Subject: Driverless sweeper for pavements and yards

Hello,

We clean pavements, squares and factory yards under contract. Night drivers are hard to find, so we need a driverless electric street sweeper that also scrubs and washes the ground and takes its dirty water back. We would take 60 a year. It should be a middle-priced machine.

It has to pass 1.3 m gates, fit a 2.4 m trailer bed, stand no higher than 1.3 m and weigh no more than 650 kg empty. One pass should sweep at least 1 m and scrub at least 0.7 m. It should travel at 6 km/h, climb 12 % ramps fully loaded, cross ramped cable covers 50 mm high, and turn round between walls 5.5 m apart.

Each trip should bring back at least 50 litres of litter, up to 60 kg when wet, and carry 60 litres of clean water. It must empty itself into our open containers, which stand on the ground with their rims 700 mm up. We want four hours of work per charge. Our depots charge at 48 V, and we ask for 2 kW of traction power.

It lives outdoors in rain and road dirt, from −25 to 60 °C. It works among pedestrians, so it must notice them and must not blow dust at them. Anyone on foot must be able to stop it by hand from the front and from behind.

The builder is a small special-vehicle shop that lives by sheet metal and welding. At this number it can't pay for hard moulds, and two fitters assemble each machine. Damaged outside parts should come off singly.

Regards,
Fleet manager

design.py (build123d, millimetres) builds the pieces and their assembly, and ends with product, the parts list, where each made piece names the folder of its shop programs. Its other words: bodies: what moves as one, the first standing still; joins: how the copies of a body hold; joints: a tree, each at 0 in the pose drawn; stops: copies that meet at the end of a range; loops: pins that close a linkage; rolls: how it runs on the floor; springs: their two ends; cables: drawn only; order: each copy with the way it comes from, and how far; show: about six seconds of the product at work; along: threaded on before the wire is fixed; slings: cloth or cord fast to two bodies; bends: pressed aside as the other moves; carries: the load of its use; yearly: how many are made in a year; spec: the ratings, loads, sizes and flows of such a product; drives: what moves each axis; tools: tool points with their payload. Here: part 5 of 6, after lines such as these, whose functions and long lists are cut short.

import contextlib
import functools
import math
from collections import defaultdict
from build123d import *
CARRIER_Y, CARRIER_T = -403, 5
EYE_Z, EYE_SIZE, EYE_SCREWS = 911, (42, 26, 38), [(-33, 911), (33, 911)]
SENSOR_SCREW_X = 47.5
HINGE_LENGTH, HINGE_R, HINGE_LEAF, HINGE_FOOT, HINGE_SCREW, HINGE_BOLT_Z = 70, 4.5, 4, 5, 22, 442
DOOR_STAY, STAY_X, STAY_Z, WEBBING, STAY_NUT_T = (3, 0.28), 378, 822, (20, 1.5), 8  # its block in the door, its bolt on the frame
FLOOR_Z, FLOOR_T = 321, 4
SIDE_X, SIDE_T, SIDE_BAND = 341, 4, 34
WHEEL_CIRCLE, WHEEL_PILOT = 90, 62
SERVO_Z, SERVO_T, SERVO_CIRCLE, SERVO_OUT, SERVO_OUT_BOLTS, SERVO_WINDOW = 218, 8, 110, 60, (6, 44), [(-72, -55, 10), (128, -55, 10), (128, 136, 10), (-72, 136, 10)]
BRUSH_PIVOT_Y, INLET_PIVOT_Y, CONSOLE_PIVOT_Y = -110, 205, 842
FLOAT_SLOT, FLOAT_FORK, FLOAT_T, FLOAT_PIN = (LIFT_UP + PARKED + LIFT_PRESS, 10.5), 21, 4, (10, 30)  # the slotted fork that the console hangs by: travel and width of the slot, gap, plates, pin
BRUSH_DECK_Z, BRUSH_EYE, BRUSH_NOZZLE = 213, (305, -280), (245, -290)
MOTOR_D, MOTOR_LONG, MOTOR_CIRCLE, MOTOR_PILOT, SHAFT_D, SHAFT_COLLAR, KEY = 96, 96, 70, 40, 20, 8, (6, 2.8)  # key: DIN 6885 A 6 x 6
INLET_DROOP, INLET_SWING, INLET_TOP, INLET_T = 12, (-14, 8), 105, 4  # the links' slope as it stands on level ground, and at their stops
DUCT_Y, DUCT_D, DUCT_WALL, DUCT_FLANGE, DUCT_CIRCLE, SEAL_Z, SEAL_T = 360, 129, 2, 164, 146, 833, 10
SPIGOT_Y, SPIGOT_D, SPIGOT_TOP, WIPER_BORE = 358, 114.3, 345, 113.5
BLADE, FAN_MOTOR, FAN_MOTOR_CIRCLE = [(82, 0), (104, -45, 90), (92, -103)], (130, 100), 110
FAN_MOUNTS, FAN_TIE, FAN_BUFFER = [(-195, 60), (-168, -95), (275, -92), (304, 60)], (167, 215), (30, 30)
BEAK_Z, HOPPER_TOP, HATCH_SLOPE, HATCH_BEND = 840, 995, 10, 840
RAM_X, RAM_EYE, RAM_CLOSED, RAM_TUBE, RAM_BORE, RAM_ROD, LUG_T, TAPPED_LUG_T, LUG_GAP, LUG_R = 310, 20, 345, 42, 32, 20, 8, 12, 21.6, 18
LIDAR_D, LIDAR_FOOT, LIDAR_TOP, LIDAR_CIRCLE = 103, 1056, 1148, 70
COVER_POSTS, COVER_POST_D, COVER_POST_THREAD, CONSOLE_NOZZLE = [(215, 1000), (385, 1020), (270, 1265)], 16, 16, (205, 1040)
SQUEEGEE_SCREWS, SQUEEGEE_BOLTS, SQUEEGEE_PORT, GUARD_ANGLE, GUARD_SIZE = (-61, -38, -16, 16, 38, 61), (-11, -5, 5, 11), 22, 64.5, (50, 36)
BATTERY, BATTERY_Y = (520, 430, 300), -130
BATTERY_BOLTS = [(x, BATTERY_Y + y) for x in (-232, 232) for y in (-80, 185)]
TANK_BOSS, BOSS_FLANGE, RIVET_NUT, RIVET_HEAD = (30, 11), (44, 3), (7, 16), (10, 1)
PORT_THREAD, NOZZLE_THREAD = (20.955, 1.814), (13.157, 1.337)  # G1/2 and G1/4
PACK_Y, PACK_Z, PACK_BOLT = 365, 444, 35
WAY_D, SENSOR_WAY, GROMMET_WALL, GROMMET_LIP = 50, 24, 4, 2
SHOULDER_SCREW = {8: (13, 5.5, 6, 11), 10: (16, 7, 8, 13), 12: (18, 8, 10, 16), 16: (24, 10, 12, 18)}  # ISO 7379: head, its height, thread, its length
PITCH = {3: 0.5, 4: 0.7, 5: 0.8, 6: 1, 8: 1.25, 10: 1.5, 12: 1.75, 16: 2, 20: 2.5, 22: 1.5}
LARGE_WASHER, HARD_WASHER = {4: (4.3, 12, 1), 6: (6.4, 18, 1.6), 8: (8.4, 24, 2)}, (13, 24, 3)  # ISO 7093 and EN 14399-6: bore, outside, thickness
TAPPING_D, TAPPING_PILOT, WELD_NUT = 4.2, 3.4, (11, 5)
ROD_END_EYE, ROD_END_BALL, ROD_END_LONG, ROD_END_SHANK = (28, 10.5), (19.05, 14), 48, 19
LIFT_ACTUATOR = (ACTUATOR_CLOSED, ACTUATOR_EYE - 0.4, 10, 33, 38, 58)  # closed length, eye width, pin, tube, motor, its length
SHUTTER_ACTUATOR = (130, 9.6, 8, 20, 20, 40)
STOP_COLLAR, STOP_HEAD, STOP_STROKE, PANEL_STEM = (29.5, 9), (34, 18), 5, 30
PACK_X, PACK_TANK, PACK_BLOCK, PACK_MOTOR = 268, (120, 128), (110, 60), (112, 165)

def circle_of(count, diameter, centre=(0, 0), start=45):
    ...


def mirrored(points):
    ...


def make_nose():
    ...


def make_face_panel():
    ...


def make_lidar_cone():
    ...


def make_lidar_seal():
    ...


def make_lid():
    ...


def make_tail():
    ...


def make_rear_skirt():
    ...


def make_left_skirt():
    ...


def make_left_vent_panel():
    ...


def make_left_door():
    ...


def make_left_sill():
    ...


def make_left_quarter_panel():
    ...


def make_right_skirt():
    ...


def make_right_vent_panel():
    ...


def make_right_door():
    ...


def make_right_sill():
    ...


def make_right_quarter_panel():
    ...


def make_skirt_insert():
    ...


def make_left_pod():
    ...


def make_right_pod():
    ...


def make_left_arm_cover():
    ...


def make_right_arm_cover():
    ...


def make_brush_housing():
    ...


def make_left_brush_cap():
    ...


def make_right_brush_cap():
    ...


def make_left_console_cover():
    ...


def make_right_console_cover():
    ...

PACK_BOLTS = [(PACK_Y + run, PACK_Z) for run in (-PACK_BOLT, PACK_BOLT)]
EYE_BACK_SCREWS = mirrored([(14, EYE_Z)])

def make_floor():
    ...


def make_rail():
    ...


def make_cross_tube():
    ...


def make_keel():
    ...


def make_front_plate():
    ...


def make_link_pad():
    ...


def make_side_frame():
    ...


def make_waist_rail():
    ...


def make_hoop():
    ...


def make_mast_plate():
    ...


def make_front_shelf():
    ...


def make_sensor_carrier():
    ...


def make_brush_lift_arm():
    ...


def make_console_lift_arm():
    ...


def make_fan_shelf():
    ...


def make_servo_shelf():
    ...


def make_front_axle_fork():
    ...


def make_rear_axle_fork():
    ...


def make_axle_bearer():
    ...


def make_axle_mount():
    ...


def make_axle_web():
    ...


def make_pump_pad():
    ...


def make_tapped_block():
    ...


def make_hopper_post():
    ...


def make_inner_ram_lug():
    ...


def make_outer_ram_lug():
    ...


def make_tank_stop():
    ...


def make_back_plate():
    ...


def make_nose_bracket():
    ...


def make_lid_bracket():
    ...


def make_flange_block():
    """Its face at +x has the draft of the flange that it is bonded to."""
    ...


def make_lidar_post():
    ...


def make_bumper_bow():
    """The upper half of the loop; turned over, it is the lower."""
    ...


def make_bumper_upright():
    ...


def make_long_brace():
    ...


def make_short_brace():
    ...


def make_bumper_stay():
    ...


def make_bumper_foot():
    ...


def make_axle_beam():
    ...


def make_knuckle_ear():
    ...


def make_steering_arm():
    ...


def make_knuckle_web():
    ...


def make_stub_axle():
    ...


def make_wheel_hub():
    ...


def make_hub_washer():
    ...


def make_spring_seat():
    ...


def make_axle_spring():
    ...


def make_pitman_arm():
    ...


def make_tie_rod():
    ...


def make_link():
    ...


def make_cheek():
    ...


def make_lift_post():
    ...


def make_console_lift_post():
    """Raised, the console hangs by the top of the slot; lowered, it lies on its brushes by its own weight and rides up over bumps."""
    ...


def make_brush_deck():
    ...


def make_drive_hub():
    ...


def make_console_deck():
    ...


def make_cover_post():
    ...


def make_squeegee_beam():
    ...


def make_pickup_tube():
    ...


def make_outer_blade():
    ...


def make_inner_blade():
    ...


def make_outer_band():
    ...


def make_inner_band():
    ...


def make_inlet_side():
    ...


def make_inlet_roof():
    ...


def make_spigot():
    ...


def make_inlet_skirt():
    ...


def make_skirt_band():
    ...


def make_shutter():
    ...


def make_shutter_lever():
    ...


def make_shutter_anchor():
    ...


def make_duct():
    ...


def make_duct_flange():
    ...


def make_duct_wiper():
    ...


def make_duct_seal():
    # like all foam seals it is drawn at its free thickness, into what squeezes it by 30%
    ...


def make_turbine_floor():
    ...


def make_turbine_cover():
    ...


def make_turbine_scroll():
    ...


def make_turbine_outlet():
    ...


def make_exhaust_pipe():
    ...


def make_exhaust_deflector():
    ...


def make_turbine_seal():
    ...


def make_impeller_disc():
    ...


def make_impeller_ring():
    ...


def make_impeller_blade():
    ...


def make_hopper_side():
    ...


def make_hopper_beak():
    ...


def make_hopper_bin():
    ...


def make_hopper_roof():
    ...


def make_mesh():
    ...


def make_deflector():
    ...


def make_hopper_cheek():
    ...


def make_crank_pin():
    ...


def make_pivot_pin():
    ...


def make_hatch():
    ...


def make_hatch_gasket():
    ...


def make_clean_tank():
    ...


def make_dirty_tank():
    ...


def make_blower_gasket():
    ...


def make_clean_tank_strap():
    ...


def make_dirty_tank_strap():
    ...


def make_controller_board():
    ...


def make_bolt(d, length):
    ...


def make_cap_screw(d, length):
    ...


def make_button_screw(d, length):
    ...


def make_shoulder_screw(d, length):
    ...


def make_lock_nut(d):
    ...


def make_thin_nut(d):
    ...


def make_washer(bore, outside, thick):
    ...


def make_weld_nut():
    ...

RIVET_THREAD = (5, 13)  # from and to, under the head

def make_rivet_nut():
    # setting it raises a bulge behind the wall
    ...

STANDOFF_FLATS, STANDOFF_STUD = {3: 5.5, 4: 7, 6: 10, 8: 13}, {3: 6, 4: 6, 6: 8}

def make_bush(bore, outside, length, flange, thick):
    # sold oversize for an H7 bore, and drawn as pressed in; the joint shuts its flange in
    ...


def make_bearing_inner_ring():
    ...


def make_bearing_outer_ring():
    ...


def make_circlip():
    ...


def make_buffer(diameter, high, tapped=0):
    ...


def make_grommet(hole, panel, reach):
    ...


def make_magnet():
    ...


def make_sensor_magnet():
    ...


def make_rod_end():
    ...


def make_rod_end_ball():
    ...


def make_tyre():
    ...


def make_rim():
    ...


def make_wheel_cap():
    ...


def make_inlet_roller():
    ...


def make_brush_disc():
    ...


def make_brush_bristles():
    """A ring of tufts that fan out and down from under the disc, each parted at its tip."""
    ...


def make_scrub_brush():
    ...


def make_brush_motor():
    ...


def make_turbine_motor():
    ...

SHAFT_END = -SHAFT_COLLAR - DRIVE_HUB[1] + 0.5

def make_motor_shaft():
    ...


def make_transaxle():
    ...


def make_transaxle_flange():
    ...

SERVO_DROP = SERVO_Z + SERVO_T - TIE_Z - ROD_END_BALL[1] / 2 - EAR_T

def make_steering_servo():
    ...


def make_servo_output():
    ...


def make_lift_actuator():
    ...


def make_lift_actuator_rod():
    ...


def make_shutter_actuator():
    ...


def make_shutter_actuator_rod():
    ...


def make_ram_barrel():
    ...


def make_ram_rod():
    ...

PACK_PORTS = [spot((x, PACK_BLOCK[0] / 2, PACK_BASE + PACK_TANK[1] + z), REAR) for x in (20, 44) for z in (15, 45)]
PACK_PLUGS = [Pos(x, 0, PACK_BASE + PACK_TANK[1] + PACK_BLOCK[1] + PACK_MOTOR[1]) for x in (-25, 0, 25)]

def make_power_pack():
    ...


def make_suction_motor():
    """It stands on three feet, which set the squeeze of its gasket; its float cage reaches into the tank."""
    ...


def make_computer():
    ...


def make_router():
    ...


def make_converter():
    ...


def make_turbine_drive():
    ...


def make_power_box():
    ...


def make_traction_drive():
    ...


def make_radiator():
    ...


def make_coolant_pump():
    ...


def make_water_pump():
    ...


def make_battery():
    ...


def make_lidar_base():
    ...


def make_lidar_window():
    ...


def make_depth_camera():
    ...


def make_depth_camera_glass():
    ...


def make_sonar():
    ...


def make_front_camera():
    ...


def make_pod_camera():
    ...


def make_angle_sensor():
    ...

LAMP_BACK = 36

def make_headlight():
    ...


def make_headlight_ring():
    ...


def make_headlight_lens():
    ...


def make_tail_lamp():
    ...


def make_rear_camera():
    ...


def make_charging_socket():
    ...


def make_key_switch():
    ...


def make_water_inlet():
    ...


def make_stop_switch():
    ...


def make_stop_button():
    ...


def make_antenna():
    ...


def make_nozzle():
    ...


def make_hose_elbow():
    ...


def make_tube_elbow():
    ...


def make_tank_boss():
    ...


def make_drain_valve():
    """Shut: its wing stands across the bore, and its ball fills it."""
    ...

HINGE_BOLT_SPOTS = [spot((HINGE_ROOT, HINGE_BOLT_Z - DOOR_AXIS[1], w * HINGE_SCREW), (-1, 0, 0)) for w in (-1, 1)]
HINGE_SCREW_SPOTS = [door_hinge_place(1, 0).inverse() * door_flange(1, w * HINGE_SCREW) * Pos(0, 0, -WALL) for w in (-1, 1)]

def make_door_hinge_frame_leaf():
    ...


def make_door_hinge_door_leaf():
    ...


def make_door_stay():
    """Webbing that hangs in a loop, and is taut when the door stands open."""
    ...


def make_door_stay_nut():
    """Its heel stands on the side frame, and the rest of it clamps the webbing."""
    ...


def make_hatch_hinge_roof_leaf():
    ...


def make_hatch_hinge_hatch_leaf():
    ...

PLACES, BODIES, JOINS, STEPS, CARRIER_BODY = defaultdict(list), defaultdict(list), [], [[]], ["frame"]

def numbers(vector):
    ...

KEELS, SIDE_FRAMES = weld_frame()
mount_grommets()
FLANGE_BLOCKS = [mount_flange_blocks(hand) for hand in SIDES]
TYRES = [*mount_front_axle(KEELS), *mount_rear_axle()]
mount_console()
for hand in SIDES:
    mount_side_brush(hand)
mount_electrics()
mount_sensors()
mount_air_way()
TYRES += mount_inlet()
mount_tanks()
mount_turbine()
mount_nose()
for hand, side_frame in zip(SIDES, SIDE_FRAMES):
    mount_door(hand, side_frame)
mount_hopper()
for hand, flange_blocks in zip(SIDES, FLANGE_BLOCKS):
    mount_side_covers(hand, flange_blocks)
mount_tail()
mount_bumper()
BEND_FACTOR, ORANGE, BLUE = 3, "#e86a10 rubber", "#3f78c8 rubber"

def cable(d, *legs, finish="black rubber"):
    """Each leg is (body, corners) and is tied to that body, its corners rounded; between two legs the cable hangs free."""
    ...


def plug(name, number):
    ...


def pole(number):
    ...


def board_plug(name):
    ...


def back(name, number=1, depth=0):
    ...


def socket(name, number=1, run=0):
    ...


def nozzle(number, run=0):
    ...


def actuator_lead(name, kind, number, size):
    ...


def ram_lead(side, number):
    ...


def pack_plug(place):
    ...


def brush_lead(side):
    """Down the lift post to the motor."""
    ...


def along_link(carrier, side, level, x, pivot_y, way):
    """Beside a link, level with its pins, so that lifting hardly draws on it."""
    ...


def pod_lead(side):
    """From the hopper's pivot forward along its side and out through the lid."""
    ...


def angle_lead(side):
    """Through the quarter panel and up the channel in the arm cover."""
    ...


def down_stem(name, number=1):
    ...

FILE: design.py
cable(12, ["frame", plug("Power box", 18), (115, -187, 810), (55, -185, 810), (15, -185, 750), (-210, -185, 750), (-210, 10, 750), (-270, 50, 750), (-270, 470, 750), (-270, 470, 590), (-270, 885, 590), (-285, 910, 590), (-285, 930, 590), (-285, 950, 600), (-285, 1000, 600), (-115, 1000, 600), down_stem("Charging socket")], finish=ORANGE)
cable(9, ["frame", pack_plug(PACK_PORTS[2]), (312, 695, 515), (310, 720, 555), (RAM_X, 745, 555)], ram_lead(1, 0))
cable(9, ["frame", pack_plug(PACK_PORTS[3]), (312, 455, 545), (310, 475, 530), (310, 690, 530), (310, 715, 570), (310, 790, 570), (RAM_X, 790, 680)], ram_lead(1, 1))
cable(9, ["frame", pack_plug(PACK_PORTS[0]), (288, 490, 515), (290, 490, 595), (-105, 490, 595), (-130, 470, 595), (-240, 470, 595), (-265, 470, 555), (-310, 470, 555), (-RAM_X, 745, 555)], ram_lead(-1, 0))
cable(9, ["frame", pack_plug(PACK_PORTS[1]), (288, 480, 545), (290, 480, 605), (-240, 480, 605), (-265, 480, 575), (-310, 480, 575), (-310, 790, 575), (-RAM_X, 790, 680)], ram_lead(-1, 1))
cable(10, ["frame", plug("Turbine drive", 1), (35, -225, 790), (95, -225, 790), (95, -225, 730), (95, -145, 730), (0, -145, 730), (0, -85, 730), (0, -65, 715), socket("Turbine motor")], finish=ORANGE)
cable(10, ["frame", plug("Power box", 6), (115, -227, 805), (15, -225, 805), plug("Turbine drive", 0)], finish=ORANGE)
cable(8, ["frame", plug("Power box", 0), (115, -247, 785), (20, -245, 785), (0, -225, 785), (-60, -225, 785), plug("Converter", 3)], finish=ORANGE)
cable(8, ["frame", plug("Power box", 19), (135, -187, 820), (90, -185, 820), (75, -175, 820), (-150, -175, 820), (-150, -85, 820), (-180, -55, 820), (-180, 265, 820), (-182, 280, 804), socket("Suction motor")])
cable(8, ["frame", plug("Power box", 4), (195, -247, 805), (300, -245, 805), (300, -140, 805), (300, -115, 845), (300, 295, 845), (300, 295, 705), (215, 295, 705), (215, 295, 360), (215, 335, 335), (215, 335, 255), (215, 190, 255), (165, 190, 255), (165, -40, 255), (165, -40, 170), (165, -90, 170), (115, -90, 170), (113, -90, 276), socket("Steering servo", 1, 25), socket("Steering servo")])
cable(8, ["frame", plug("Power box", 3), (175, -247, 785), (175, -395, 785), (175, -395, 710), (265, -395, 710), (265, -395, 655), (115, -395, 655), (115, -395, 580), (115, -385, 565), (115, -385, 405), (150, -385, 405)], brush_lead(1))
cable(8, ["frame", plug("Power box", 2), (155, -247, 785), (155, -385, 785), (155, -385, 710), (275, -385, 710), (275, -385, 660), (105, -385, 660), (105, -385, 405), (-150, -385, 405)], brush_lead(-1))
cable(8, ["frame", plug("Power box", 20), (155, -187, 850), (265, -185, 850), (265, 380, 850), (265, 380, 735), (185, 380, 735), (185, 460, 735), (185, 460, 360), (190, 460, 345), (190, 460, 310), (180, 460, 295), (180, 460, 260), (180, 585, 260), (70, 585, 260), (70, 655, 260), (72, 655, 200), (72, 800, 200)], along_link("console", 1, "lower", 72, CONSOLE_PIVOT_Y, 1), ["console", (70, 1060, 190), socket("Brush motor", 1, 79), socket("Brush motor", 1)])
cable(8, ["frame", plug("Power box", 12), (115, -207, 850), (275, -205, 850), (275, 390, 850), (275, 390, 735), (200, 390, 735), (200, 460, 735), (200, 460, 535), (210, 460, 520), (210, 460, 320), (210, 465, 305), (210, 465, 275), (210, 500, 275), (210, 515, 270), (210, 590, 270), (-70, 590, 270), (-72, 590, 200), (-72, 800, 200)], along_link("console", -1, "lower", 72, CONSOLE_PIVOT_Y, 1), ["console", (-70, 1060, 190), socket("Brush motor", 2, 79), socket("Brush motor", 2)])
cable(10, ["frame", plug("Coolant pump", 1), (-263, -40, 840), (-265, -100, 840), (-265, -100, 730), (-200, -100, 730), (-170, -60, 730), (200, -60, 730), (200, 120, 730), (200, 118, 385), plug("Traction drive", 1)], finish=BLUE)
cable(10, ["frame", plug("Radiator", 0), (-323, 5, 880), (-325, 85, 880), (-325, 85, 725), (-45, 85, 725), (-45, 85, 635), (170, 85, 635), (195, 55, 635), (240, 55, 635), (240, 120, 635), (240, 118, 405), plug("Traction drive", 4)], finish=BLUE)
cable(10, ["frame", plug("Radiator", 1), (-323, -15, 880), (-265, -15, 880), (-265, -15, 825), (-263, -20, 810), plug("Coolant pump", 0)], finish=BLUE)
cable(6, ["frame", plug("Water pump", 6), (-312, 445, 200), (-160, 445, 200), (-160, 580, 200), (-160, 580, 260), (60, 580, 260), (60, 665, 260), (60, 665, 200), (60, 800, 200)], along_link("console", 1, "lower", 60, CONSOLE_PIVOT_Y, 1), ["console", (58, 1040, 205), (58, 1090, 215), (150, 1090, 215), (175, CONSOLE_NOZZLE[1], 215), nozzle(1, 45), nozzle(1)])
cable(6, ["frame", plug("Water pump", 5), (-312, 425, 190), (-310, 465, 190), (-155, 465, 190), (-155, 740, 190), (-155, 740, 150), (-60, 740, 150), (-60, 740, 200), (-60, 800, 200)], along_link("console", -1, "lower", 60, CONSOLE_PIVOT_Y, 1), ["console", (-58, 1040, 205), (-58, 1090, 215), (-150, 1090, 215), (-175, CONSOLE_NOZZLE[1], 215), nozzle(2, 45), nozzle(2)])
cable(6, ["frame", plug("Water pump", 4), (-312, 405, 200), (-245, 405, 200), (-245, 445, 200), (-245, 445, 255), (-140, 445, 255)], ["inlet", nozzle(5, 10), nozzle(5)])
cable(6, ["frame", plug("Water pump", 2), (-312, 365, 175), (-210, 365, 175), (-210, 175, 175), (155, 175, 175), (155, 175, 270), (155, -30, 270), (222, -30, 270), (222, -75, 270)], along_link("left brush carrier", 1, "upper", 224, BRUSH_PIVOT_Y, -1), ["left brush carrier", (BRUSH_NOZZLE[0], -268, 270), nozzle(3, 23), nozzle(3)])
cable(6, ["frame", plug("Water pump", 1), (-312, 345, 185), (-220, 345, 185), (-220, 170, 185), (-160, 170, 185), (-160, 170, 270), (-160, -45, 270), (-222, -45, 270), (-222, -75, 270)], along_link("right brush carrier", -1, "upper", 224, BRUSH_PIVOT_Y, -1), ["right brush carrier", (-BRUSH_NOZZLE[0], -268, 270), nozzle(4, 23), nozzle(4)])
cable(6, ["frame", plug("Power box", 10), (195, -227, 795), (195, -160, 795), (275, -160, 795), (275, -160, 670), (305, -160, 650), (305, -160, 630), (305, -190, 610), (BRUSH_EYE[0], -190, 515)], actuator_lead("left brush lift", "Lift actuator", 2, LIFT_ACTUATOR))
cable(6, ["frame", plug("Power box", 7), (135, -227, 820), (135, -175, 820), (135, -175, 760), (-275, -175, 760), (-275, -175, 690), (-305, -175, 670), (-305, -175, 625), (-305, -190, 610), (-BRUSH_EYE[0], -190, 515)], actuator_lead("right brush lift", "Lift actuator", 3, LIFT_ACTUATOR))
cable(6, ["frame", plug("Power box", 16), (195, -207, 770), (185, -205, 785), (185, -205, 815), (230, -205, 815), (230, -205, 740), (230, -120, 740), (200, -100, 740), (200, 185, 740), (85, 185, 740), (85, 455, 740), (85, 455, 615), (85, 505, 615), (85, 520, 595), (85, 1040, 595), (55, 1060, 595), (55, 1100, 595), (55, 1100, 435)], actuator_lead("console lift", "Lift actuator", 1, LIFT_ACTUATOR))
cable(5, ["frame", plug("Power box", 15), (175, -207, 825), (230, -205, 825), (230, -170, 825), (230, -170, 740), (190, -170, 740), (190, 180, 740), (190, 180, 340), (190, 310, 340), (225, 310, 340), (225, 310, 310), (155, 310, 310), (155, 310, 290), (155, 315, 280), (155, 315, 260), (125, 315, 260), (125, 190, 260), (95, 190, 260), (95, 215, 260)], actuator_lead("shutter drive", "Shutter actuator", 1, SHUTTER_ACTUATOR))
cable(5, ["frame", plug("Power box", 14), (155, -207, 765), (155, -195, 780), (155, -195, 860), (260, -195, 860), (260, 385, 860), (260, 385, 775), (260, 500, 775), (260, 500, 595), (45, 500, 595), (45, 1135, 595), (45, 1145, 600), down_stem("Stop switch", 2)], finish="yellow rubber")
cable(5, ["frame", plug("Power box", 13), (135, -207, 775), (135, -220, 785), (135, -220, 805), (115, -220, 815), (115, -219, 927), back("Stop switch", 1, PANEL_STEM + 25), down_stem("Stop switch")], finish="yellow rubber")
cable(5, ["frame", plug("Power box", 22), (195, -187, 780), (195, -105, 780), (290, -105, 780), (290, 410, 780), (270, 420, 780), (270, 490, 780), (270, 490, 605), (-45, 490, 605), (-45, 510, 605), (-45, 525, 595), (-45, 1135, 595), (-45, 1145, 600), down_stem("Key switch")])
cable(6, ["frame", plug("Power box", 1), (135, -247, 810), (-80, -245, 810), (-80, -245, 780), (-80, -225, 765), plug("Converter", 2)])
cable(5, ["frame", plug("Power box", 9), (175, -227, 805), (205, -225, 805), (205, -160, 805), (295, -160, 805), (295, -160, 680), (295, -300, 680), (200, -300, 680), pole(2)])  # the battery's manager
cable(5, ["frame", plug("Power box", 8), (155, -227, 795), (155, -365, 795), (100, -363, 795), board_plug("power box")])
cable(6, ["frame", plug("Converter", 1), (-100, -225, 775), (-100, -315, 775), (59, -317, 775), board_plug("supply")])
cable(6, ["frame", plug("Converter", 0), (-120, -225, 805), (-120, -305, 805), (-150, -325, 805), (-150, -355, 805), plug("Computer", 12)])
cable(5, ["frame", plug("Converter", 4), (-120, -205, 760), (-160, -205, 760), (-170, -225, 760), (-195, -225, 760), plug("Router", 1)])
cable(5, ["frame", plug("Computer", 10), (-190, -355, 800), (-190, -330, 800), (-190, -320, 780), (-190, -285, 780), (-205, -275, 780), (-205, -225, 780), (-205, -225, 760), (-215, -225, 745), plug("Router", 0)])
cable(5, ["frame", plug("Computer", 8), (-50, -375, 800), (75, -375, 800), (75, -375, 730), (75, -363, 715), board_plug("computer")])
cable(6, ["frame", plug("Computer", 4), (-130, -375, 820), (-130, -205, 820), (0, -207, 820), back("Lidar post", 1, 25), back("Lidar base")])
cable(4, ["frame", plug("Computer", 3), (-150, -375, 815), (-150, -195, 815), (-105, -195, 815), (-105, -195, 960), (-105, -162, 960), back("Antenna", 1, 12)])
cable(4, ["frame", plug("Computer", 2), (-170, -375, 840), (-115, -375, 840), (-115, -160, 840), (105, -162, 840), back("Antenna", 2, 12)])
cable(5, ["frame", plug("Computer", 5), (-110, -375, 835), (-110, -370, 845), (-110, -370, 910), (0, -370, 911), (0, CARRIER_Y + 6, EYE_Z), back("Front camera")])
cable(5, ["frame", plug("Computer", 6), (-90, -375, 820), (0, -375, 822), back("Far depth camera")])
cable(5, ["frame", plug("Computer", 7), (-70, -375, 805), (-40, -375, 805), (-30, -395, 805), (0, -395, 805), (0, -395, 716), back("Depth camera")])
cable(5, ["frame", plug("Computer", 0), (-210, -375, 800), (-265, -375, 800), (-265, -375, 740), (-265, -395, 730), (-265, -395, 660), (0, -395, 660), (0, -395, 576), back("Sonar")])
cable(5, ["frame", plug("Computer", 1), (-190, -375, 810), (-190, 45, 810), (-190, 45, 765), (-260, 45, 765), (-260, 1105, 765), (-260, 1105, 695), (0, 1105, 695), down_stem("Rear camera")])
cable(4, ["frame", plug("Computer", 11), (-170, -355, 810), (-170, -235, 810), (290, -235, 810), (290, -140, 810), (290, -125, 825), (290, 305, 825), (335, 305, 825), (335, 650, 825), (335, 665, 810), (335, 1035, 810), (285, 1035, 810), (285, 1035, 840), (283, 1130, 840), (283, 1130, 860)], pod_lead(1))
cable(4, ["frame", plug("Computer", 9), (-210, -355, 790), (-200, -355, 800), (-200, -355, 820), (-200, 20, 820), (-265, 20, 820), (-275, 20, 840), (-335, 20, 840), (-335, 945, 840), (-335, 960, 825), (-335, 1025, 825), (-285, 1025, 825), (-283, 1130, 825), (-283, 1130, 860)], pod_lead(-1))
cable(5, ["frame", board_plug("left headlight"), (185, -293, 725), (215, -295, 725), (215, -295, 695), (215, -355, 695), (300, -355, 695), (300, -355, 625), (270, -355, 626), back("Headlight", 1, LAMP_BACK)])
cable(5, ["frame", board_plug("right headlight"), (69, -293, 725), (70, -260, 725), (70, -260, 695), (-300, -260, 695), (-300, -355, 695), (-300, -355, 625), (-270, -355, 626), back("Headlight", 2, LAMP_BACK)])
cable(5, ["frame", board_plug("tail lamps"), (114, -293, 755), (115, -260, 755), (205, -260, 755), (205, -105, 755), (290, -105, 755), (290, 295, 755), (300, 310, 755), (300, 860, 755), (260, 860, 755), (260, 860, 695), (260, 1110, 695), (145, 1110, 695), down_stem("Tail lamp", 2)])
cable(4, ["frame", down_stem("Tail lamp", 2) - Vector(6, 0, 0), (139, 1100, 695), (-10, 1100, 695), (-20, 1100, 685), (-145, 1100, 685), (-145, 1135, 685), (-145, 1145, 695), down_stem("Tail lamp", 1)])
cable(5, ["frame", board_plug("water pump"), (140, -293, 770), (185, -295, 770), (185, -115, 770), (290, -115, 770), (290, 305, 770), (240, 305, 770), (240, 305, 380), (240, 300, 370), (240, 300, 340), (240, 320, 330), (240, 320, 280), (240, 430, 280), (-235, 430, 280), (-235, 430, 205), (-235, 385, 205), (-312, 385, 205), plug("Water pump", 3)])
cable(5, ["frame", board_plug("coolant pump"), (99, -293, 755), (100, -235, 755), (-215, -235, 755), (-215, -235, 815), (-215, -60, 815), (-263, -60, 815), plug("Coolant pump", 2)])
cable(5, ["frame", board_plug("radiator fan"), (84, -293, 750), (85, -240, 750), (-220, -240, 750), (-220, -120, 750), (-325, -120, 750), (-325, -120, 860), (-323, -35, 860), plug("Radiator", 2)])
cable(5, ["frame", board_plug("hopper up"), (155, -293, 730), (155, -265, 730), (235, -265, 730), (235, -120, 730), (215, -110, 730), (215, 170, 730), (280, 170, 730), (280, 305, 730), (280, 305, 760), (245, 305, 760), (243, 365, 760), pack_plug(PACK_PLUGS[0])])
cable(5, ["frame", board_plug("hopper down"), (170, -293, 735), (240, -295, 735), (240, -140, 735), (290, -140, 735), (290, -140, 795), (290, 330, 795), (280, 345, 795), (280, 365, 795), (280, 365, 760), (293, 365, 750), pack_plug(PACK_PLUGS[2])])
cable(3, ["frame", board_plug("left angle"), (170, -363, 775), (145, -365, 775), (145, -140, 775), (290, -140, 775), (290, 800, 775), (335, 800, 775), (335, 925, 775), (335, 935, 780), (335, 985, 780), (350, 995, 780), (350, 1020, 781), *angle_lead(1)])
cable(3, ["frame", board_plug("right angle"), (145, -363, 770), (105, -365, 770), (105, -170, 770), (-215, -170, 770), (-215, 55, 770), (-270, 55, 770), (-270, 605, 770), (-270, 615, 765), (-270, 925, 765), (-285, 935, 765), (-285, 1020, 765), (-340, 1020, 765), (-350, 1020, 781), *angle_lead(-1)])


# ---------------------------------------------------------------- what each piece is

STEEL, C45, STAINLESS, SHEET_ALU, BAR_ALU = "mild steel S235", "steel C45", "stainless steel 304", "aluminium 5052-H32", "aluminium 6061-T6"
GREEN, BLACK, DARK_GREY, FACE_BLACK = "#9fdc12 paint", "#141416 paint", "#38383b paint", "#10131a paint"
MADE = {
    (STEEL, BLACK): (
        "Floor, Rail, Cross tube, Keel, Front plate, Link pad, Side frame, Waist rail, Hoop, Mast plate, Front shelf, Sensor carrier, Tapped block, Pump pad, Exhaust deflector, Brush lift arm, Console lift arm, Fan shelf, "
        "Servo shelf, Front axle fork, Rear axle fork, Axle bearer, Axle mount, Axle web, Hopper post, Inner ram lug, Outer ram lug, Tank stop, Back plate, Bumper bow, Bumper upright, Long brace, Short brace, Bumper stay, Bumper foot, "
        "Axle beam, Spring seat, Knuckle ear, Steering arm, Knuckle web, Pitman arm, Cheek, Lift post, Brush deck, Console deck, Console lift post"
    ),
    ("structural steel S355", BLACK): "Stub axle",
    (STEEL, "zinc steel"): "Flange block, Tie rod, Hub washer",
    (C45, "zinc steel"): "Wheel hub, Pivot pin",
    (C45, BLACK): "Drive hub",
    ("spring steel", "black paint"): "Axle spring",
    (STAINLESS, "stainless steel"): (
        "Inlet side, Inlet roof, Spigot, Skirt band, Shutter, Shutter lever, Shutter anchor, Duct, Duct flange, Hopper side, Hopper beak, Hopper bin, Hopper roof, Mesh, Deflector, "
        "Hopper cheek, Crank pin, Hatch, Lid bracket, Nose bracket, Outer band, Inner band, Clean tank strap, Dirty tank strap"
    ),
    (SHEET_ALU, "aluminium"): "Turbine floor, Turbine cover, Turbine scroll, Turbine outlet, Impeller disc, Impeller ring, Impeller blade",
    (SHEET_ALU, BLACK): "Squeegee beam",
    (BAR_ALU, "aluminium"): "Exhaust pipe, Lidar post, Cover post",
    (BAR_ALU, BLACK): "Link, Pickup tube",
    ("rubber EPDM", "black rubber"): "Inlet skirt, Duct wiper",
    ("foam", "black rubber"): "Hatch gasket, Duct seal, Turbine seal, Lidar seal, Blower gasket",
    ("rubber NR", "#c9a468 rubber"): "Outer blade, Inner blade",
    ("HDPE", "white plastic"): "Clean tank",
    ("HDPE", "grey plastic"): "Dirty tank",
    ("ASA", GREEN): "Nose, Lid, Tail, Left vent panel, Right vent panel, Left door, Right door, Left sill, Right sill, Left quarter panel, Right quarter panel",
    ("ASA", FACE_BLACK): "Face panel",
    ("ASA", DARK_GREY): "Left skirt, Right skirt, Rear skirt",
    ("ASA", BLACK): "Left console cover, Right console cover",
    ("PA12", GREEN): "Lidar cone, Left brush cap, Right brush cap",
    ("PA12", BLACK): "Left pod, Right pod, Left arm cover, Right arm cover, Brush housing",
    ("PA12", "#9a9a9e paint"): "Skirt insert",
    ("FR4", "green plastic"): "Controller board",
}


def thread(d, start, end, male=False, pitch=None):
    return {"male": male, "d": d, "pitch": pitch or PITCH[d], "from": numbers(start), "to": numbers(end)}


def tapped(d, places, z, depth):
    return [thread(d, (*p, z), (*p, z + depth)) for p in places]


def stud(d, length, pitch=None):
    return thread(d, (0, 0, 0), (0, 0, -length), True, pitch)


def bought(name, material, finish, grams, threads=()):
    return {"bought": name, "material": material, "finish": finish, "grams": grams, **({"threads": list(threads)} if threads else {})}


def sold_as(name, parts):
    return {piece: bought(name, *data) for piece, data in parts.items()}


def standard(name):
    """The entry of a standard fastener, by its name in the layout."""
    kind, size = name.split(",")[0].rsplit(" ", 1)
    return {"bought": f"{STANDARDS[kind]} {size}"}


def shoulder_screw(d, length):
    _, _, size, reach = SHOULDER_SCREW[d]
    return bought(f"shoulder screw {d} x {length}, M{size}, ISO 7379, 12.9", "alloy steel 12.9", "blackened steel", round(d * d * (length + 26) / 162), [stud(size, reach)])


def standoff(d, length, male=True):
    ends = [stud(d, STANDOFF_STUD[d]) if male else thread(d, (0, 0, 0), (0, 0, 3 * d)), thread(d, (0, 0, length), (0, 0, length - min(3 * d, length - 3)))]
    return bought(f"hexagon standoff M{d} x {length}, {'male' if male else 'female'}-female, steel", "steel", "zinc steel", round(STANDOFF_FLATS[d] ** 2 * length / 160), ends)


STANDARDS = {"Bolt": "ISO4017", "Cap screw": "ISO4762", "Button screw": "ISO7380", "Tapping screw": "TAPPING", "Lock nut": "ISO7040", "Thin nut": "ISO4035"}
SHAFT_THREAD, SENSOR_THREADS, STEM = tapped(8, [(0, 0)], SHAFT_END, 20), tapped(4, mirrored([(SENSOR_SCREW_X, 0)]), 0, 8), [stud(22, PANEL_STEM)]
PORT_STUD = [stud(PORT_THREAD[0], 12, PORT_THREAD[1])]
BOUGHT = {
    **{name: standard(name) for name in PLACES if name.startswith(tuple(STANDARDS))},
    **{name: shoulder_screw(*map(int, name.split(",")[0].split()[-1].split("x"))) for name in PLACES if name.startswith("Shoulder screw")},
    **{name: standoff(*map(int, name.split("M")[-1].split("x")), "M8" not in name) for name in PLACES if name.startswith("Standoff")},
    "Bush 12x14x15": bought("flanged plain bush 12 x 14 x 15, flange 20, plastic", "filled pa6 with solid lubricant", "dark grey plastic", 1.1),
    "Bush 16x18x17": bought("flanged plain bush 16 x 18 x 17, flange 24, plastic", "filled pa6 with solid lubricant", "dark grey plastic", 1.7),
    "Bush 20x23x16.5": bought("flanged plain bush 20 x 23 x 16.5, flange 30, plastic", "filled pa6 with solid lubricant", "dark grey plastic", 3),
    **sold_as("angular contact ball bearing 7205 B 2RS, 25 x 52 x 15, 40 degrees, matched for mounting back to back", {"Sealed 2RS bearing inner ring": ("bearing steel", "steel", 45), "Sealed 2RS bearing outer ring": ("bearing steel", "steel", 85)}),
    "Magnet": {"bought": "MAGNET 20x5"},
    "Sensor magnet": bought("disc magnet 15 x 4, N42H, magnetised across its diameter", "NdFeB", "nickel", 5),
    "Weld nut": bought("hexagon weld nut DIN 929 M6, stainless A2", "stainless steel 304", "stainless steel", 3, tapped(6, [(0, 0)], 0, WELD_NUT[1])),
    "Rivet nut": bought("closed rivet nut M5, flat head, for hole 7, grip 5, stainless", "stainless steel 304", "stainless steel", 3, tapped(5, [(0, 0)], -RIVET_THREAD[0], RIVET_THREAD[0] - RIVET_THREAD[1])),
    **sold_as("webbing stay 20 x 1.5 with two eyes and an M6 clamp plate, 3 kN", {"Door stay": ("polyester webbing", "black plastic", 18), "Door stay nut": ("steel", "zinc steel", 17, tapped(6, [(0, 0)], WEBBING[1], STAY_NUT_T - WEBBING[1]))}),
    "Circlip": bought("bore circlip DIN 472 52 x 2, groove 55 x 2.15", "spring steel", "blackened steel", 9),
    "Hard washer M12": bought("hardened washer EN 14399-6 M12, 24 x 3, zinc steel", "steel", "zinc steel", 7),
    "Large washer M4": bought("large washer ISO7093 M4, 12 x 1, zinc steel", "steel", "zinc steel", 1),
    "Large washer M6": bought("large washer ISO7093 M6, 18 x 1.6, black zinc steel", "steel", "blackened steel", 3),
    "Large washer M8": bought("large washer ISO7093 M8, 24 x 2, zinc steel", "steel", "zinc steel", 6),
    "Grommet": bought(f"rubber grommet for hole {WAY_D}, bore {WAY_D - 2 * GROMMET_WALL}, panel {FLOOR_T}", "rubber EPDM", "black rubber", 7),
    "Small grommet": bought(f"rubber grommet for hole {SENSOR_WAY}, bore {SENSOR_WAY - 2 * GROMMET_WALL}, panel {CARRIER_T}", "rubber EPDM", "black rubber", 3),
    "Panel nut": bought("panel nut M22 x 1.5", "brass", "nickel", 11, tapped(22, [(0, 0)], 0, 5)),
    "Rubber buffer": bought("rubber buffer mount 30 x 30 M8, stud 20 mm and tapped hole", "rubber bonded to steel", "black rubber", 53, [stud(8, 20), *tapped(8, [(0, 0)], FAN_BUFFER[1], -8)]),
    "Guard buffer": bought("rubber stop buffer 50 x 36, M8 stud", "rubber bonded to steel", "black rubber", 120, [stud(8, 20)]),
    **sold_as("sealed rod end, M10 stud, 10 mm ball, 14 kN", {"Rod end": ("steel", "zinc steel", 37, [thread(10, (ROD_END_SHANK, 0, 0), (ROD_END_LONG, 0, 0), True)]), "Rod end ball": ("bearing steel", "chrome", 17)}),
    **sold_as("wheel 6 inch with foam-filled tyre 290 x 150, 4 bolts on 90, 300 kg", {"Rim": ("steel", "#b9bcc0 paint", 2600), "Tyre": ("rubber", "#1c1d1e rubber", 5400)}),
    "Wheel cap": bought("wheel cap 134, snap-in", "PP", "#1d1f22 plastic", 45),
    "Inlet roller": bought("polyurethane wheel 75 x 24, bore 12, plain bearing, 60 kg", "polyurethane on PA6", "grey plastic", 130),
    **sold_as("side brush 470, polypropylene, 4 bolts on 70", {"Brush disc": ("PP", "#18181a plastic", 480), "Brush bristles": ("PP", "#e0b70a plastic", 1100)}),
    "Scrub brush": bought("scrubbing disc brush 400, polypropylene, 4 bolts on 70", "PP", "dark grey plastic", 2300),

    **sold_as("transaxle: brushless motor 48 V 2 kW 9 N m with encoder and spring brake, gearbox 25:1, differential", {"Transaxle": ("aluminium and steel", "black paint", 44000), "Transaxle flange": ("steel", "zinc steel", 1400, tapped(10, circle_of(4, WHEEL_CIRCLE), 0, -10))}),
    **sold_as("steering servo 48 V 400 W, gearbox 50:1, absolute encoder, CAN drive built in", {"Steering servo": ("aluminium and steel", "black paint", 6200), "Servo output": ("steel", "steel", 1100, tapped(6, circle_of(*SERVO_OUT_BOLTS, start=0), -SERVO_DROP, 16))}),
    **sold_as("brushless gear motor 48 V 250 W, planetary 25:1, CAN drive built in, keyed shaft 20, IP67", {"Brush motor": ("aluminium and steel", "black paint", 3300, tapped(6, circle_of(4, MOTOR_CIRCLE), 0, 14)), "Brush motor shaft": ("steel", "steel", 300, SHAFT_THREAD)}),
    **sold_as("brushless motor 48 V 1.5 kW, 5000 rpm, Hall sensors, keyed shaft 20", {"Turbine motor": ("aluminium and steel", "black paint", 6600, tapped(6, circle_of(4, FAN_MOTOR_CIRCLE), 0, 14)), "Turbine motor shaft": ("steel", "steel", 300, SHAFT_THREAD)}),
    **sold_as("electric linear actuator 24 V 60 W, 1500 N, 15 mm/s, stroke 100, self-locking, CAN drive built in", {"Lift actuator": ("aluminium and zinc", "black paint", 900), "Lift actuator rod": ("stainless steel", "chrome", 280)}),
    **sold_as("electric linear actuator 24 V 12 W, 300 N, 30 mm/s, stroke 75, self-locking, CAN drive built in", {"Shutter actuator": ("aluminium", "black paint", 190), "Shutter actuator rod": ("stainless steel", "chrome", 50)}),
    **sold_as("double-acting hydraulic cylinder, bore 32, rod 20, stroke 200, eyes 16, 180 bar", {"Ram barrel": ("steel", "black paint", 1765), "Ram rod": ("steel, hard chromed", "chrome", 962)}),
    "Power pack": bought("hydraulic power pack 48 V 800 W, 1.4 L, reliefs at 50 bar up and 20 bar down, with reversing and load-holding valves", "steel and aluminium", "dark grey paint", 11500, [thread(8, (SIDE_X - PACK_X, y - PACK_Y, z), (SIDE_X - PACK_X - 16, y - PACK_Y, z)) for y, z in PACK_BOLTS]),
    "Suction motor": bought("wet suction blower 48 V 400 W, 9 kPa, brushless, drive built in, with float shut-off", "aluminium", "aluminium", 2200),
    "Battery": bought("lithium iron phosphate battery 48 V 200 Ah with protection, thermistors and fuse", "steel case", "dark grey paint", 88000, tapped(8, [(x, y - BATTERY_Y) for x, y in BATTERY_BOLTS], 0, 16)),
    "Power box": bought("power distribution box 48 V 150 A with fuses, contactor and safety relay", "PC", "black plastic", 1400),
    "Traction drive": bought("motor controller 48 V 150 A, CAN, brake output, liquid-cooled", "aluminium", "aluminium", 1900),
    "Turbine drive": bought("motor controller 48 V 40 A, CAN", "aluminium", "aluminium", 500),
    "Converter": bought("DC converter 48 V to 24 V 20 A, fused outputs", "aluminium", "aluminium", 700),
    "Computer": bought("sealed navigation computer 24 V 60 W with inertial unit and RTK receiver", "aluminium", "black anodised aluminium", 2600),
    "Router": bought("5G router 24 V 8 W", "aluminium", "dark grey paint", 300),
    "Radiator": bought("radiator 150 x 115 with fan 24 V 6 W", "aluminium", "black paint", 900),
    "Coolant pump": bought("coolant pump 24 V 15 W", "PPS", "black plastic", 450),
    "Water pump": bought("diaphragm water pump 24 V 40 W, 4 bar, with filter, shut-off valve and five outlets", "PP and steel", "black plastic", 1500),
    **sold_as("lidar, 32 beams, 24 V 12 W", {"Lidar base": ("aluminium", "aluminium", 520, tapped(5, circle_of(3, LIDAR_CIRCLE), 0, 10)), "Lidar window": ("PC", "#070b18 plastic", 350)}),
    **sold_as("stereo depth camera 124 x 29, USB 5 V 3 W", {"Depth camera": ("aluminium", "aluminium", 100, SENSOR_THREADS), "Depth camera glass": ("PC", "#0c0c0e plastic", 15)}),
    **sold_as("long-range stereo depth camera 124 x 29, USB 5 V 3 W", {"Far depth camera": ("aluminium", "#0c0c0e paint", 100, SENSOR_THREADS), "Far depth camera glass": ("PC", "#0c0c0e plastic", 15)}),
    "Sonar": bought("ultrasonic range sensor bar 12 V 1 W", "ABS", "#0c0c0e plastic", 90, SENSOR_THREADS),
    "Front camera": bought("camera 12 V 2 W, IP67", "aluminium", "#0c0c0e paint", 70, tapped(4, [(x, 0) for x, _ in EYE_BACK_SCREWS], 0, 8)),
    "Pod camera": bought("stereo camera module 5 V 2 W", "aluminium", "#0c0c0e paint", 30),
    "Angle sensor": bought("magnetic angle sensor 5 V", "PBT", "grey plastic", 20),
    "Rear camera": bought("camera 12 V 2 W on M22 stem, IP67", "aluminium", "black paint", 60, STEM),
    "Tail lamp": bought("LED tail lamp 24 V 3 W on M22 stem", "PC", "red plastic", 70, STEM),
    "Charging socket": bought("charging socket 48 V 50 A on M22 stem", "PA6", "black plastic", 90, STEM),
    "Key switch": bought("key switch 22 mm, 48 V 2 A, IP66", "PA6", "black plastic", 60, STEM),
    "Water inlet": bought("bulkhead quick coupling on M22 stem, with check valve, for tube 12", "POM", "grey plastic", 35, STEM),
    **sold_as("LED headlight 24 V 15 W, 82 across", {"Headlight": ("aluminium", "#0c0c0e paint", 260), "Headlight ring": ("aluminium", "chrome", 15), "Headlight lens": ("PC", "#202428 plastic", 20)}),
    **sold_as("emergency stop switch 22 mm, twist release, 2 NC", {"Stop switch": ("PA6", "#d8e020 plastic", 42, STEM), "Stop button": ("PA6", "#c0281e plastic", 9)}),
    "Antenna": bought("satellite antenna, M12 stud", "ASA", "black plastic", 90, [stud(12, 12)]),
    "Nozzle": bought("misting nozzle G1/4 with hose tail", "brass", "brass", 35, [stud(NOZZLE_THREAD[0], 12, NOZZLE_THREAD[1])]),
    "Hose elbow": bought("elbow hose fitting G1/2 with O-ring, barbed tail 19 and hose clip", "PP", "black plastic", 25, PORT_STUD),
    "Tube elbow": bought("swivel push-in elbow G1/2 with O-ring, for tube 12", "PP", "black plastic", 25, PORT_STUD),
    "Drain valve": bought("mini ball valve G1/2 with O-ring and wing handle", "PP", "black plastic", 30, PORT_STUD),
    "Tank boss": bought("spin-weld boss G1/2, flange 44", "HDPE", "white plastic", 8, [thread(PORT_THREAD[0], (0, 0, BOSS_FLANGE[1]), (0, 0, -TANK_BOSS[1]), pitch=PORT_THREAD[1])]),
    **sold_as(
        "concealed hinge 70, opens 85 degrees, stainless",
        {
            "Door hinge frame leaf": ("stainless steel", "black paint", 150, [thread(5, p.position, (p * Pos(0, 0, -HINGE_FOOT)).position) for p in HINGE_BOLT_SPOTS]),
            "Door hinge door leaf": ("stainless steel", "black paint", 55, [thread(4, p.position, (p * Pos(0, 0, -HINGE_LEAF)).position) for p in HINGE_SCREW_SPOTS]),
        },
    ),
    **sold_as("weld-on stop hinge 70, opens 95 degrees, stainless", {"Hatch hinge roof leaf": ("stainless steel", "stainless steel", 80), "Hatch hinge hatch leaf": ("stainless steel", "stainless steel", 65)}),
}
PIECES = {name: {"folder": name.lower().replace(" ", "_"), "material": material, "finish": finish} for (material, finish), names in MADE.items() for name in names.split(", ")}


AIR_FLOW = {"of": "air", "bar": 0.03, "in": [0, SPIGOT_Y, INLET_TOP], "out": [0, DUCT_Y, BEAK_Z], "bore": 80}  # the turbine draws it up the duct into the hopper


def copies(name, piece):
    return [place * piece for place in PLACES[name]]


if __name__ == "__main__":
    assembly = Compound(children=[
        *copies("Floor", make_floor()),  # Floor
        *copies("Cross tube", make_cross_tube()),  # Cross tube
        *copies("Keel", make_keel()),  # Keel
        *copies("Rail", make_rail()),  # Rail
        *copies("Front plate", make_front_plate()),  # Front plate
        *copies("Servo shelf", make_servo_shelf()),  # Servo shelf
        *copies("Front axle fork", make_front_axle_fork()),  # Front axle fork
        *copies("Rear axle fork", make_rear_axle_fork()),  # Rear axle fork
        *copies("Hoop", make_hoop()),  # Hoop
        *copies("Back plate", make_back_plate()),  # Back plate
        *copies("Console lift arm", make_console_lift_arm()),  # Console lift arm
        *copies("Exhaust deflector", make_exhaust_deflector()),  # Exhaust deflector
        *copies("Tapped block", make_tapped_block()),  # Tapped block
        *copies("Pump pad", make_pump_pad()),  # Pump pad
        *copies("Link pad", make_link_pad()),  # Link pad
        *copies("Spring seat", make_spring_seat()),  # Spring seat
        *copies("Axle bearer", make_axle_bearer()),  # Axle bearer
        *copies("Axle web", make_axle_web()),  # Axle web
        *copies("Axle mount", make_axle_mount()),  # Axle mount
        *copies("Hopper post", make_hopper_post()),  # Hopper post
        *copies("Inner ram lug", make_inner_ram_lug()),  # Inner ram lug
        *copies("Outer ram lug", make_outer_ram_lug()),  # Outer ram lug
        *copies("Tank stop", make_tank_stop()),  # Tank stop
        *copies("Side frame", make_side_frame()),  # Side frame
        *copies("Waist rail", make_waist_rail()),  # Waist rail
        *copies("Fan shelf", make_fan_shelf()),  # Fan shelf
        *copies("Brush lift arm", make_brush_lift_arm()),  # Brush lift arm
        *copies("Front shelf", make_front_shelf()),  # Front shelf
        *copies("Mast plate", make_mast_plate()),  # Mast plate
        *copies("Grommet", make_grommet(WAY_D, FLOOR_T, GROMMET_LIP)),  # Grommet
        *copies("Flange block", make_flange_block()),  # Flange block
        *copies("Steering servo", make_steering_servo()),  # Steering servo
        *copies("Servo output", make_servo_output()),  # Servo output
        *copies("Pitman arm", make_pitman_arm()),  # Pitman arm
        *copies("Axle beam", make_axle_beam()),  # Axle beam
        *copies("Axle spring", make_axle_spring()),  # Axle spring
        *copies("Knuckle web", make_knuckle_web()),  # Knuckle web
        *copies("Stub axle", make_stub_axle()),  # Stub axle
        *copies("Knuckle ear", make_knuckle_ear()),  # Knuckle ear
        *copies("Steering arm", make_steering_arm()),  # Steering arm
        *copies("Tie rod", make_tie_rod()),  # Tie rod
        *copies("Rod end", make_rod_end()),  # Rod end
        *copies("Rod end ball", make_rod_end_ball()),  # Rod end ball
        *copies("Wheel hub", make_wheel_hub()),  # Wheel hub
        *copies("Sealed 2RS bearing outer ring", make_bearing_outer_ring()),  # Sealed 2RS bearing outer ring
        *copies("Sealed 2RS bearing inner ring", make_bearing_inner_ring()),  # Sealed 2RS bearing inner ring
        *copies("Circlip", make_circlip()),  # Circlip
        *copies("Hub washer", make_hub_washer()),  # Hub washer
        *copies("Rim", make_rim()),  # Rim
        *copies("Tyre", make_tyre()),  # Tyre
        *copies("Wheel cap", make_wheel_cap()),  # Wheel cap
        *copies("Transaxle", make_transaxle()),  # Transaxle
        *copies("Transaxle flange", make_transaxle_flange()),  # Transaxle flange
        *copies("Console deck", make_console_deck()),  # Console deck
        *copies("Console lift post", make_console_lift_post()),  # Console lift post
        *copies("Lift post", make_lift_post()),  # Lift post
        *copies("Cheek", make_cheek()),  # Cheek
        *copies("Link", make_link()),  # Link
        *copies("Squeegee beam", make_squeegee_beam()),  # Squeegee beam
        *copies("Pickup tube", make_pickup_tube()),  # Pickup tube
        *copies("Outer blade", make_outer_blade()),  # Outer blade
        *copies("Outer band", make_outer_band()),  # Outer band
        *copies("Inner blade", make_inner_blade()),  # Inner blade
        *copies("Inner band", make_inner_band()),  # Inner band
        *copies("Guard buffer", make_buffer(*GUARD_SIZE)),  # Guard buffer
        *copies("Hose elbow", make_hose_elbow()),  # Hose elbow
        *copies("Cover post", make_cover_post()),  # Cover post
        *copies("Nozzle", make_nozzle()),  # Nozzle
        *copies("Brush motor", make_brush_motor()),  # Brush motor
        *copies("Brush motor shaft", make_motor_shaft()),  # Brush motor shaft
        *copies("Drive hub", make_drive_hub()),  # Drive hub
        *copies("Scrub brush", make_scrub_brush()),  # Scrub brush
        *copies("Left console cover", make_left_console_cover()),  # Left console cover
        *copies("Right console cover", make_right_console_cover()),  # Right console cover
        *copies("Lift actuator", make_lift_actuator()),  # Lift actuator
        *copies("Lift actuator rod", make_lift_actuator_rod()),  # Lift actuator rod
        *copies("Brush deck", make_brush_deck()),  # Brush deck
        *copies("Brush housing", make_brush_housing()),  # Brush housing
        *copies("Left brush cap", make_left_brush_cap()),  # Left brush cap
        *copies("Brush disc", make_brush_disc()),  # Brush disc
        *copies("Brush bristles", make_brush_bristles()),  # Brush bristles
        *copies("Right brush cap", make_right_brush_cap()),  # Right brush cap
        *copies("Computer", make_computer()),  # Computer
        *copies("Router", make_router()),  # Router
        *copies("Converter", make_converter()),  # Converter
        *copies("Turbine drive", make_turbine_drive()),  # Turbine drive
        *copies("Power box", make_power_box()),  # Power box
        *copies("Water pump", make_water_pump()),  # Water pump
        *copies("Coolant pump", make_coolant_pump()),  # Coolant pump
        *copies("Radiator", make_radiator()),  # Radiator
        *copies("Traction drive", make_traction_drive()),  # Traction drive
        *copies("Controller board", make_controller_board()),  # Controller board
        *copies("Battery", make_battery()),  # Battery
        *copies("Sensor carrier", make_sensor_carrier()),  # Sensor carrier
        *copies("Small grommet", make_grommet(SENSOR_WAY, CARRIER_T, GROMMET_LIP / 2)),  # Small grommet
        *copies("Far depth camera", make_depth_camera()),  # Far depth camera
        *copies("Far depth camera glass", make_depth_camera_glass()),  # Far depth camera glass
        *copies("Depth camera", make_depth_camera()),  # Depth camera
        *copies("Depth camera glass", make_depth_camera_glass()),  # Depth camera glass
        *copies("Sonar", make_sonar()),  # Sonar
        *copies("Front camera", make_front_camera()),  # Front camera
        *copies("Antenna", make_antenna()),  # Antenna
        *copies("Duct wiper", make_duct_wiper()),  # Duct wiper
        *copies("Duct", make_duct()),  # Duct
        *copies("Duct flange", make_duct_flange()),  # Duct flange
        *copies("Duct seal", make_duct_seal()),  # Duct seal
        *copies("Inlet roof", make_inlet_roof()),  # Inlet roof
        *copies("Spigot", make_spigot()),  # Spigot
        *copies("Shutter anchor", make_shutter_anchor()),  # Shutter anchor
        *copies("Inlet side", make_inlet_side()),  # Inlet side
        *copies("Inlet skirt", make_inlet_skirt()),  # Inlet skirt
        *copies("Skirt band", make_skirt_band()),  # Skirt band
        *copies("Shutter", make_shutter()),  # Shutter
        *copies("Shutter lever", make_shutter_lever()),  # Shutter lever
        *copies("Shutter actuator", make_shutter_actuator()),  # Shutter actuator
        *copies("Shutter actuator rod", make_shutter_actuator_rod()),  # Shutter actuator rod
        *copies("Inlet roller", make_inlet_roller()),  # Inlet roller
        *copies("Rubber buffer", make_buffer(*FAN_BUFFER, 8)),  # Rubber buffer
        *copies("Dirty tank", make_dirty_tank()),  # Dirty tank
        *copies("Tank boss", make_tank_boss()),  # Tank boss
        *copies("Drain valve", make_drain_valve()),  # Drain valve
        *copies("Rivet nut", make_rivet_nut()),  # Rivet nut
        *copies("Blower gasket", make_blower_gasket()),  # Blower gasket
        *copies("Suction motor", make_suction_motor()),  # Suction motor
        *copies("Clean tank", make_clean_tank()),  # Clean tank
        *copies("Tube elbow", make_tube_elbow()),  # Tube elbow
        *copies("Dirty tank strap", make_dirty_tank_strap()),  # Dirty tank strap
        *copies("Clean tank strap", make_clean_tank_strap()),  # Clean tank strap
        *copies("Turbine floor", make_turbine_floor()),  # Turbine floor
        *copies("Exhaust pipe", make_exhaust_pipe()),  # Exhaust pipe
        *copies("Turbine scroll", make_turbine_scroll()),  # Turbine scroll
        *copies("Turbine outlet", make_turbine_outlet()),  # Turbine outlet
        *copies("Turbine motor", make_turbine_motor()),  # Turbine motor
        *copies("Turbine motor shaft", make_motor_shaft()),  # Turbine motor shaft
        *copies("Impeller disc", make_impeller_disc()),  # Impeller disc
        *copies("Impeller blade", make_impeller_blade()),  # Impeller blade
        *copies("Impeller ring", make_impeller_ring()),  # Impeller ring
        *copies("Turbine cover", make_turbine_cover()),  # Turbine cover
        *copies("Turbine seal", make_turbine_seal()),  # Turbine seal
        *copies("Power pack", make_power_pack()),  # Power pack
        *copies("Nose bracket", make_nose_bracket()),  # Nose bracket
        *copies("Weld nut", make_weld_nut()),  # Weld nut
        *copies("Nose", make_nose()),  # Nose
        *copies("Lidar cone", make_lidar_cone()),  # Lidar cone
        *copies("Stop switch", make_stop_switch()),  # Stop switch
        *copies("Stop button", make_stop_button()),  # Stop button
        *copies("Lidar seal", make_lidar_seal()),  # Lidar seal
        *copies("Lidar base", make_lidar_base()),  # Lidar base
        *copies("Lidar window", make_lidar_window()),  # Lidar window
        *copies("Lidar post", make_lidar_post()),  # Lidar post
        *copies("Face panel", make_face_panel()),  # Face panel
        *copies("Headlight", make_headlight()),  # Headlight
        *copies("Headlight ring", make_headlight_ring()),  # Headlight ring
        *copies("Headlight lens", make_headlight_lens()),  # Headlight lens
        *copies("Magnet", make_magnet()),  # Magnet
        *copies("Left door", make_left_door()),  # Left door
        *copies("Door hinge frame leaf", make_door_hinge_frame_leaf()),  # Door hinge frame leaf
        *copies("Door hinge door leaf", make_door_hinge_door_leaf()),  # Door hinge door leaf
        *copies("Door stay", make_door_stay()),  # Door stay
        *copies("Door stay nut", make_door_stay_nut()),  # Door stay nut
        *copies("Right door", make_right_door()),  # Right door
        *copies("Hopper beak", make_hopper_beak()),  # Hopper beak
        *copies("Hopper bin", make_hopper_bin()),  # Hopper bin
        *copies("Deflector", make_deflector()),  # Deflector
        *copies("Mesh", make_mesh()),  # Mesh
        *copies("Hopper roof", make_hopper_roof()),  # Hopper roof
        *copies("Hopper side", make_hopper_side()),  # Hopper side
        *copies("Hopper cheek", make_hopper_cheek()),  # Hopper cheek
        *copies("Crank pin", make_crank_pin()),  # Crank pin
        *copies("Lid bracket", make_lid_bracket()),  # Lid bracket
        *copies("Ram barrel", make_ram_barrel()),  # Ram barrel
        *copies("Ram rod", make_ram_rod()),  # Ram rod
        *copies("Hatch", make_hatch()),  # Hatch
        *copies("Hatch hinge roof leaf", make_hatch_hinge_roof_leaf()),  # Hatch hinge roof leaf
        *copies("Hatch hinge hatch leaf", make_hatch_hinge_hatch_leaf()),  # Hatch hinge hatch leaf
        *copies("Hatch gasket", make_hatch_gasket()),  # Hatch gasket
        *copies("Lid", make_lid()),  # Lid
        *copies("Left pod", make_left_pod()),  # Left pod
        *copies("Pod camera", make_pod_camera()),  # Pod camera
        *copies("Right pod", make_right_pod()),  # Right pod
        *copies("Pivot pin", make_pivot_pin()),  # Pivot pin
        *copies("Sensor magnet", make_sensor_magnet()),  # Sensor magnet
        *copies("Left skirt", make_left_skirt()),  # Left skirt
        *copies("Skirt insert", make_skirt_insert()),  # Skirt insert
        *copies("Left vent panel", make_left_vent_panel()),  # Left vent panel
        *copies("Left sill", make_left_sill()),  # Left sill
        *copies("Left quarter panel", make_left_quarter_panel()),  # Left quarter panel
        *copies("Left arm cover", make_left_arm_cover()),  # Left arm cover
        *copies("Angle sensor", make_angle_sensor()),  # Angle sensor
        *copies("Right skirt", make_right_skirt()),  # Right skirt
        *copies("Right vent panel", make_right_vent_panel()),  # Right vent panel
        *copies("Right sill", make_right_sill()),  # Right sill
        *copies("Right quarter panel", make_right_quarter_panel()),  # Right quarter panel
        *copies("Right arm cover", make_right_arm_cover()),  # Right arm cover
        *copies("Rear skirt", make_rear_skirt()),  # Rear skirt
        *copies("Tail", make_tail()),  # Tail
        *copies("Tail lamp", make_tail_lamp()),  # Tail lamp
        *copies("Rear camera", make_rear_camera()),  # Rear camera
        *copies("Charging socket", make_charging_socket()),  # Charging socket
        *copies("Key switch", make_key_switch()),  # Key switch
        *copies("Water inlet", make_water_inlet()),  # Water inlet
        *copies("Long brace", make_long_brace()),  # Long brace
        *copies("Short brace", make_short_brace()),  # Short brace
        *copies("Bumper upright", make_bumper_upright()),  # Bumper upright
        *copies("Bumper bow", make_bumper_bow()),  # Bumper bow
        *copies("Bumper stay", make_bumper_stay()),  # Bumper stay
        *copies("Bumper foot", make_bumper_foot()),  # Bumper foot
        *copies("Bolt M6x10, lock patch", make_bolt(6, 10)),  # Bolt M6x10, lock patch
        *copies("Bolt M6x12, lock patch", make_bolt(6, 12)),  # Bolt M6x12, lock patch
        *copies("Bolt M6x16, lock patch", make_bolt(6, 16)),  # Bolt M6x16, lock patch
        *copies("Bolt M6x20, lock patch", make_bolt(6, 20)),  # Bolt M6x20, lock patch
        *copies("Bolt M6x25, lock patch", make_bolt(6, 25)),  # Bolt M6x25, lock patch
        *copies("Bolt M8x10, lock patch", make_bolt(8, 10)),  # Bolt M8x10, lock patch
        *copies("Bolt M8x16, lock patch", make_bolt(8, 16)),  # Bolt M8x16, lock patch
        *copies("Bolt M8x20, lock patch", make_bolt(8, 20)),  # Bolt M8x20, lock patch
        *copies("Bolt M8x25, lock patch", make_bolt(8, 25)),  # Bolt M8x25, lock patch
        *copies("Bolt M10x16, lock patch", make_bolt(10, 16)),  # Bolt M10x16, lock patch
        *copies("Bolt M10x20, lock patch", make_bolt(10, 20)),  # Bolt M10x20, lock patch
        *copies("Bolt M10x25, lock patch", make_bolt(10, 25)),  # Bolt M10x25, lock patch
        *copies("Bolt M12x45, lock patch", make_bolt(12, 45)),  # Bolt M12x45, lock patch
        *copies("Bush 12x14x15", make_bush(12, 14, 15, 20, 1)),  # Bush 12x14x15
        *copies("Bush 16x18x17", make_bush(16, 18, 17, 24, 1)),  # Bush 16x18x17
        *copies("Bush 20x23x16.5", make_bush(20, 23, 16.5, 30, 1.5)),  # Bush 20x23x16.5
        *copies("Button screw M4x10, lock patch", make_button_screw(4, 10)),  # Button screw M4x10, lock patch
        *copies("Button screw M5x10, lock patch", make_button_screw(5, 10)),  # Button screw M5x10, lock patch
        *copies("Button screw M5x16, lock patch", make_button_screw(5, 16)),  # Button screw M5x16, lock patch
        *copies("Button screw M6x12, lock patch", make_button_screw(6, 12)),  # Button screw M6x12, lock patch
        *copies("Button screw M6x16, lock patch", make_button_screw(6, 16)),  # Button screw M6x16, lock patch
        *copies("Cap screw M3x6, lock patch", make_cap_screw(3, 6)),  # Cap screw M3x6, lock patch
        *copies("Cap screw M4x10, lock patch", make_cap_screw(4, 10)),  # Cap screw M4x10, lock patch
        *copies("Cap screw M5x10, lock patch", make_cap_screw(5, 10)),  # Cap screw M5x10, lock patch
        *copies("Cap screw M5x12, lock patch", make_cap_screw(5, 12)),  # Cap screw M5x12, lock patch
        *copies("Cap screw M5x16, lock patch", make_cap_screw(5, 16)),  # Cap screw M5x16, lock patch
        *copies("Cap screw M5x20, lock patch", make_cap_screw(5, 20)),  # Cap screw M5x20, lock patch
        *copies("Cap screw M6x12, lock patch", make_cap_screw(6, 12)),  # Cap screw M6x12, lock patch
        *copies("Cap screw M6x16, lock patch", make_cap_screw(6, 16)),  # Cap screw M6x16, lock patch
        *copies("Cap screw M6x25, lock patch", make_cap_screw(6, 25)),  # Cap screw M6x25, lock patch
        *copies("Cap screw M8x16, lock patch", make_cap_screw(8, 16)),  # Cap screw M8x16, lock patch
        *copies("Hard washer M12", make_washer(*HARD_WASHER)),  # Hard washer M12
        *copies("Large washer M4", make_washer(*LARGE_WASHER[4])),  # Large washer M4
        *copies("Large washer M6", make_washer(*LARGE_WASHER[6])),  # Large washer M6
        *copies("Large washer M8", make_washer(*LARGE_WASHER[8])),  # Large washer M8
        *copies("Lock nut M6", make_lock_nut(6)),  # Lock nut M6
        *copies("Lock nut M8", make_lock_nut(8)),  # Lock nut M8
        *copies("Lock nut M10", make_lock_nut(10)),  # Lock nut M10
        *copies("Lock nut M12", make_lock_nut(12)),  # Lock nut M12
        *copies("Lock nut M16", make_lock_nut(16)),  # Lock nut M16
        *copies("Panel nut", make_thin_nut(22)),  # Panel nut
        *copies("Shoulder screw 8x10, lock patch", make_shoulder_screw(8, 10)),  # Shoulder screw 8x10, lock patch
        *copies("Shoulder screw 10x20, lock patch", make_shoulder_screw(10, 20)),  # Shoulder screw 10x20, lock patch
        *copies("Shoulder screw 10x30, lock patch", make_shoulder_screw(*FLOAT_PIN)),  # Shoulder screw 10x30, lock patch
        *copies("Shoulder screw 12x30, lock patch", make_shoulder_screw(12, 30)),  # Shoulder screw 12x30, lock patch
        *copies("Shoulder screw 12x40, lock patch", make_shoulder_screw(12, 40)),  # Shoulder screw 12x40, lock patch
        *copies("Shoulder screw 16x30, lock patch", make_shoulder_screw(16, 30)),  # Shoulder screw 16x30, lock patch
        *copies("Shoulder screw 16x55, lock patch", make_shoulder_screw(16, 55)),  # Shoulder screw 16x55, lock patch
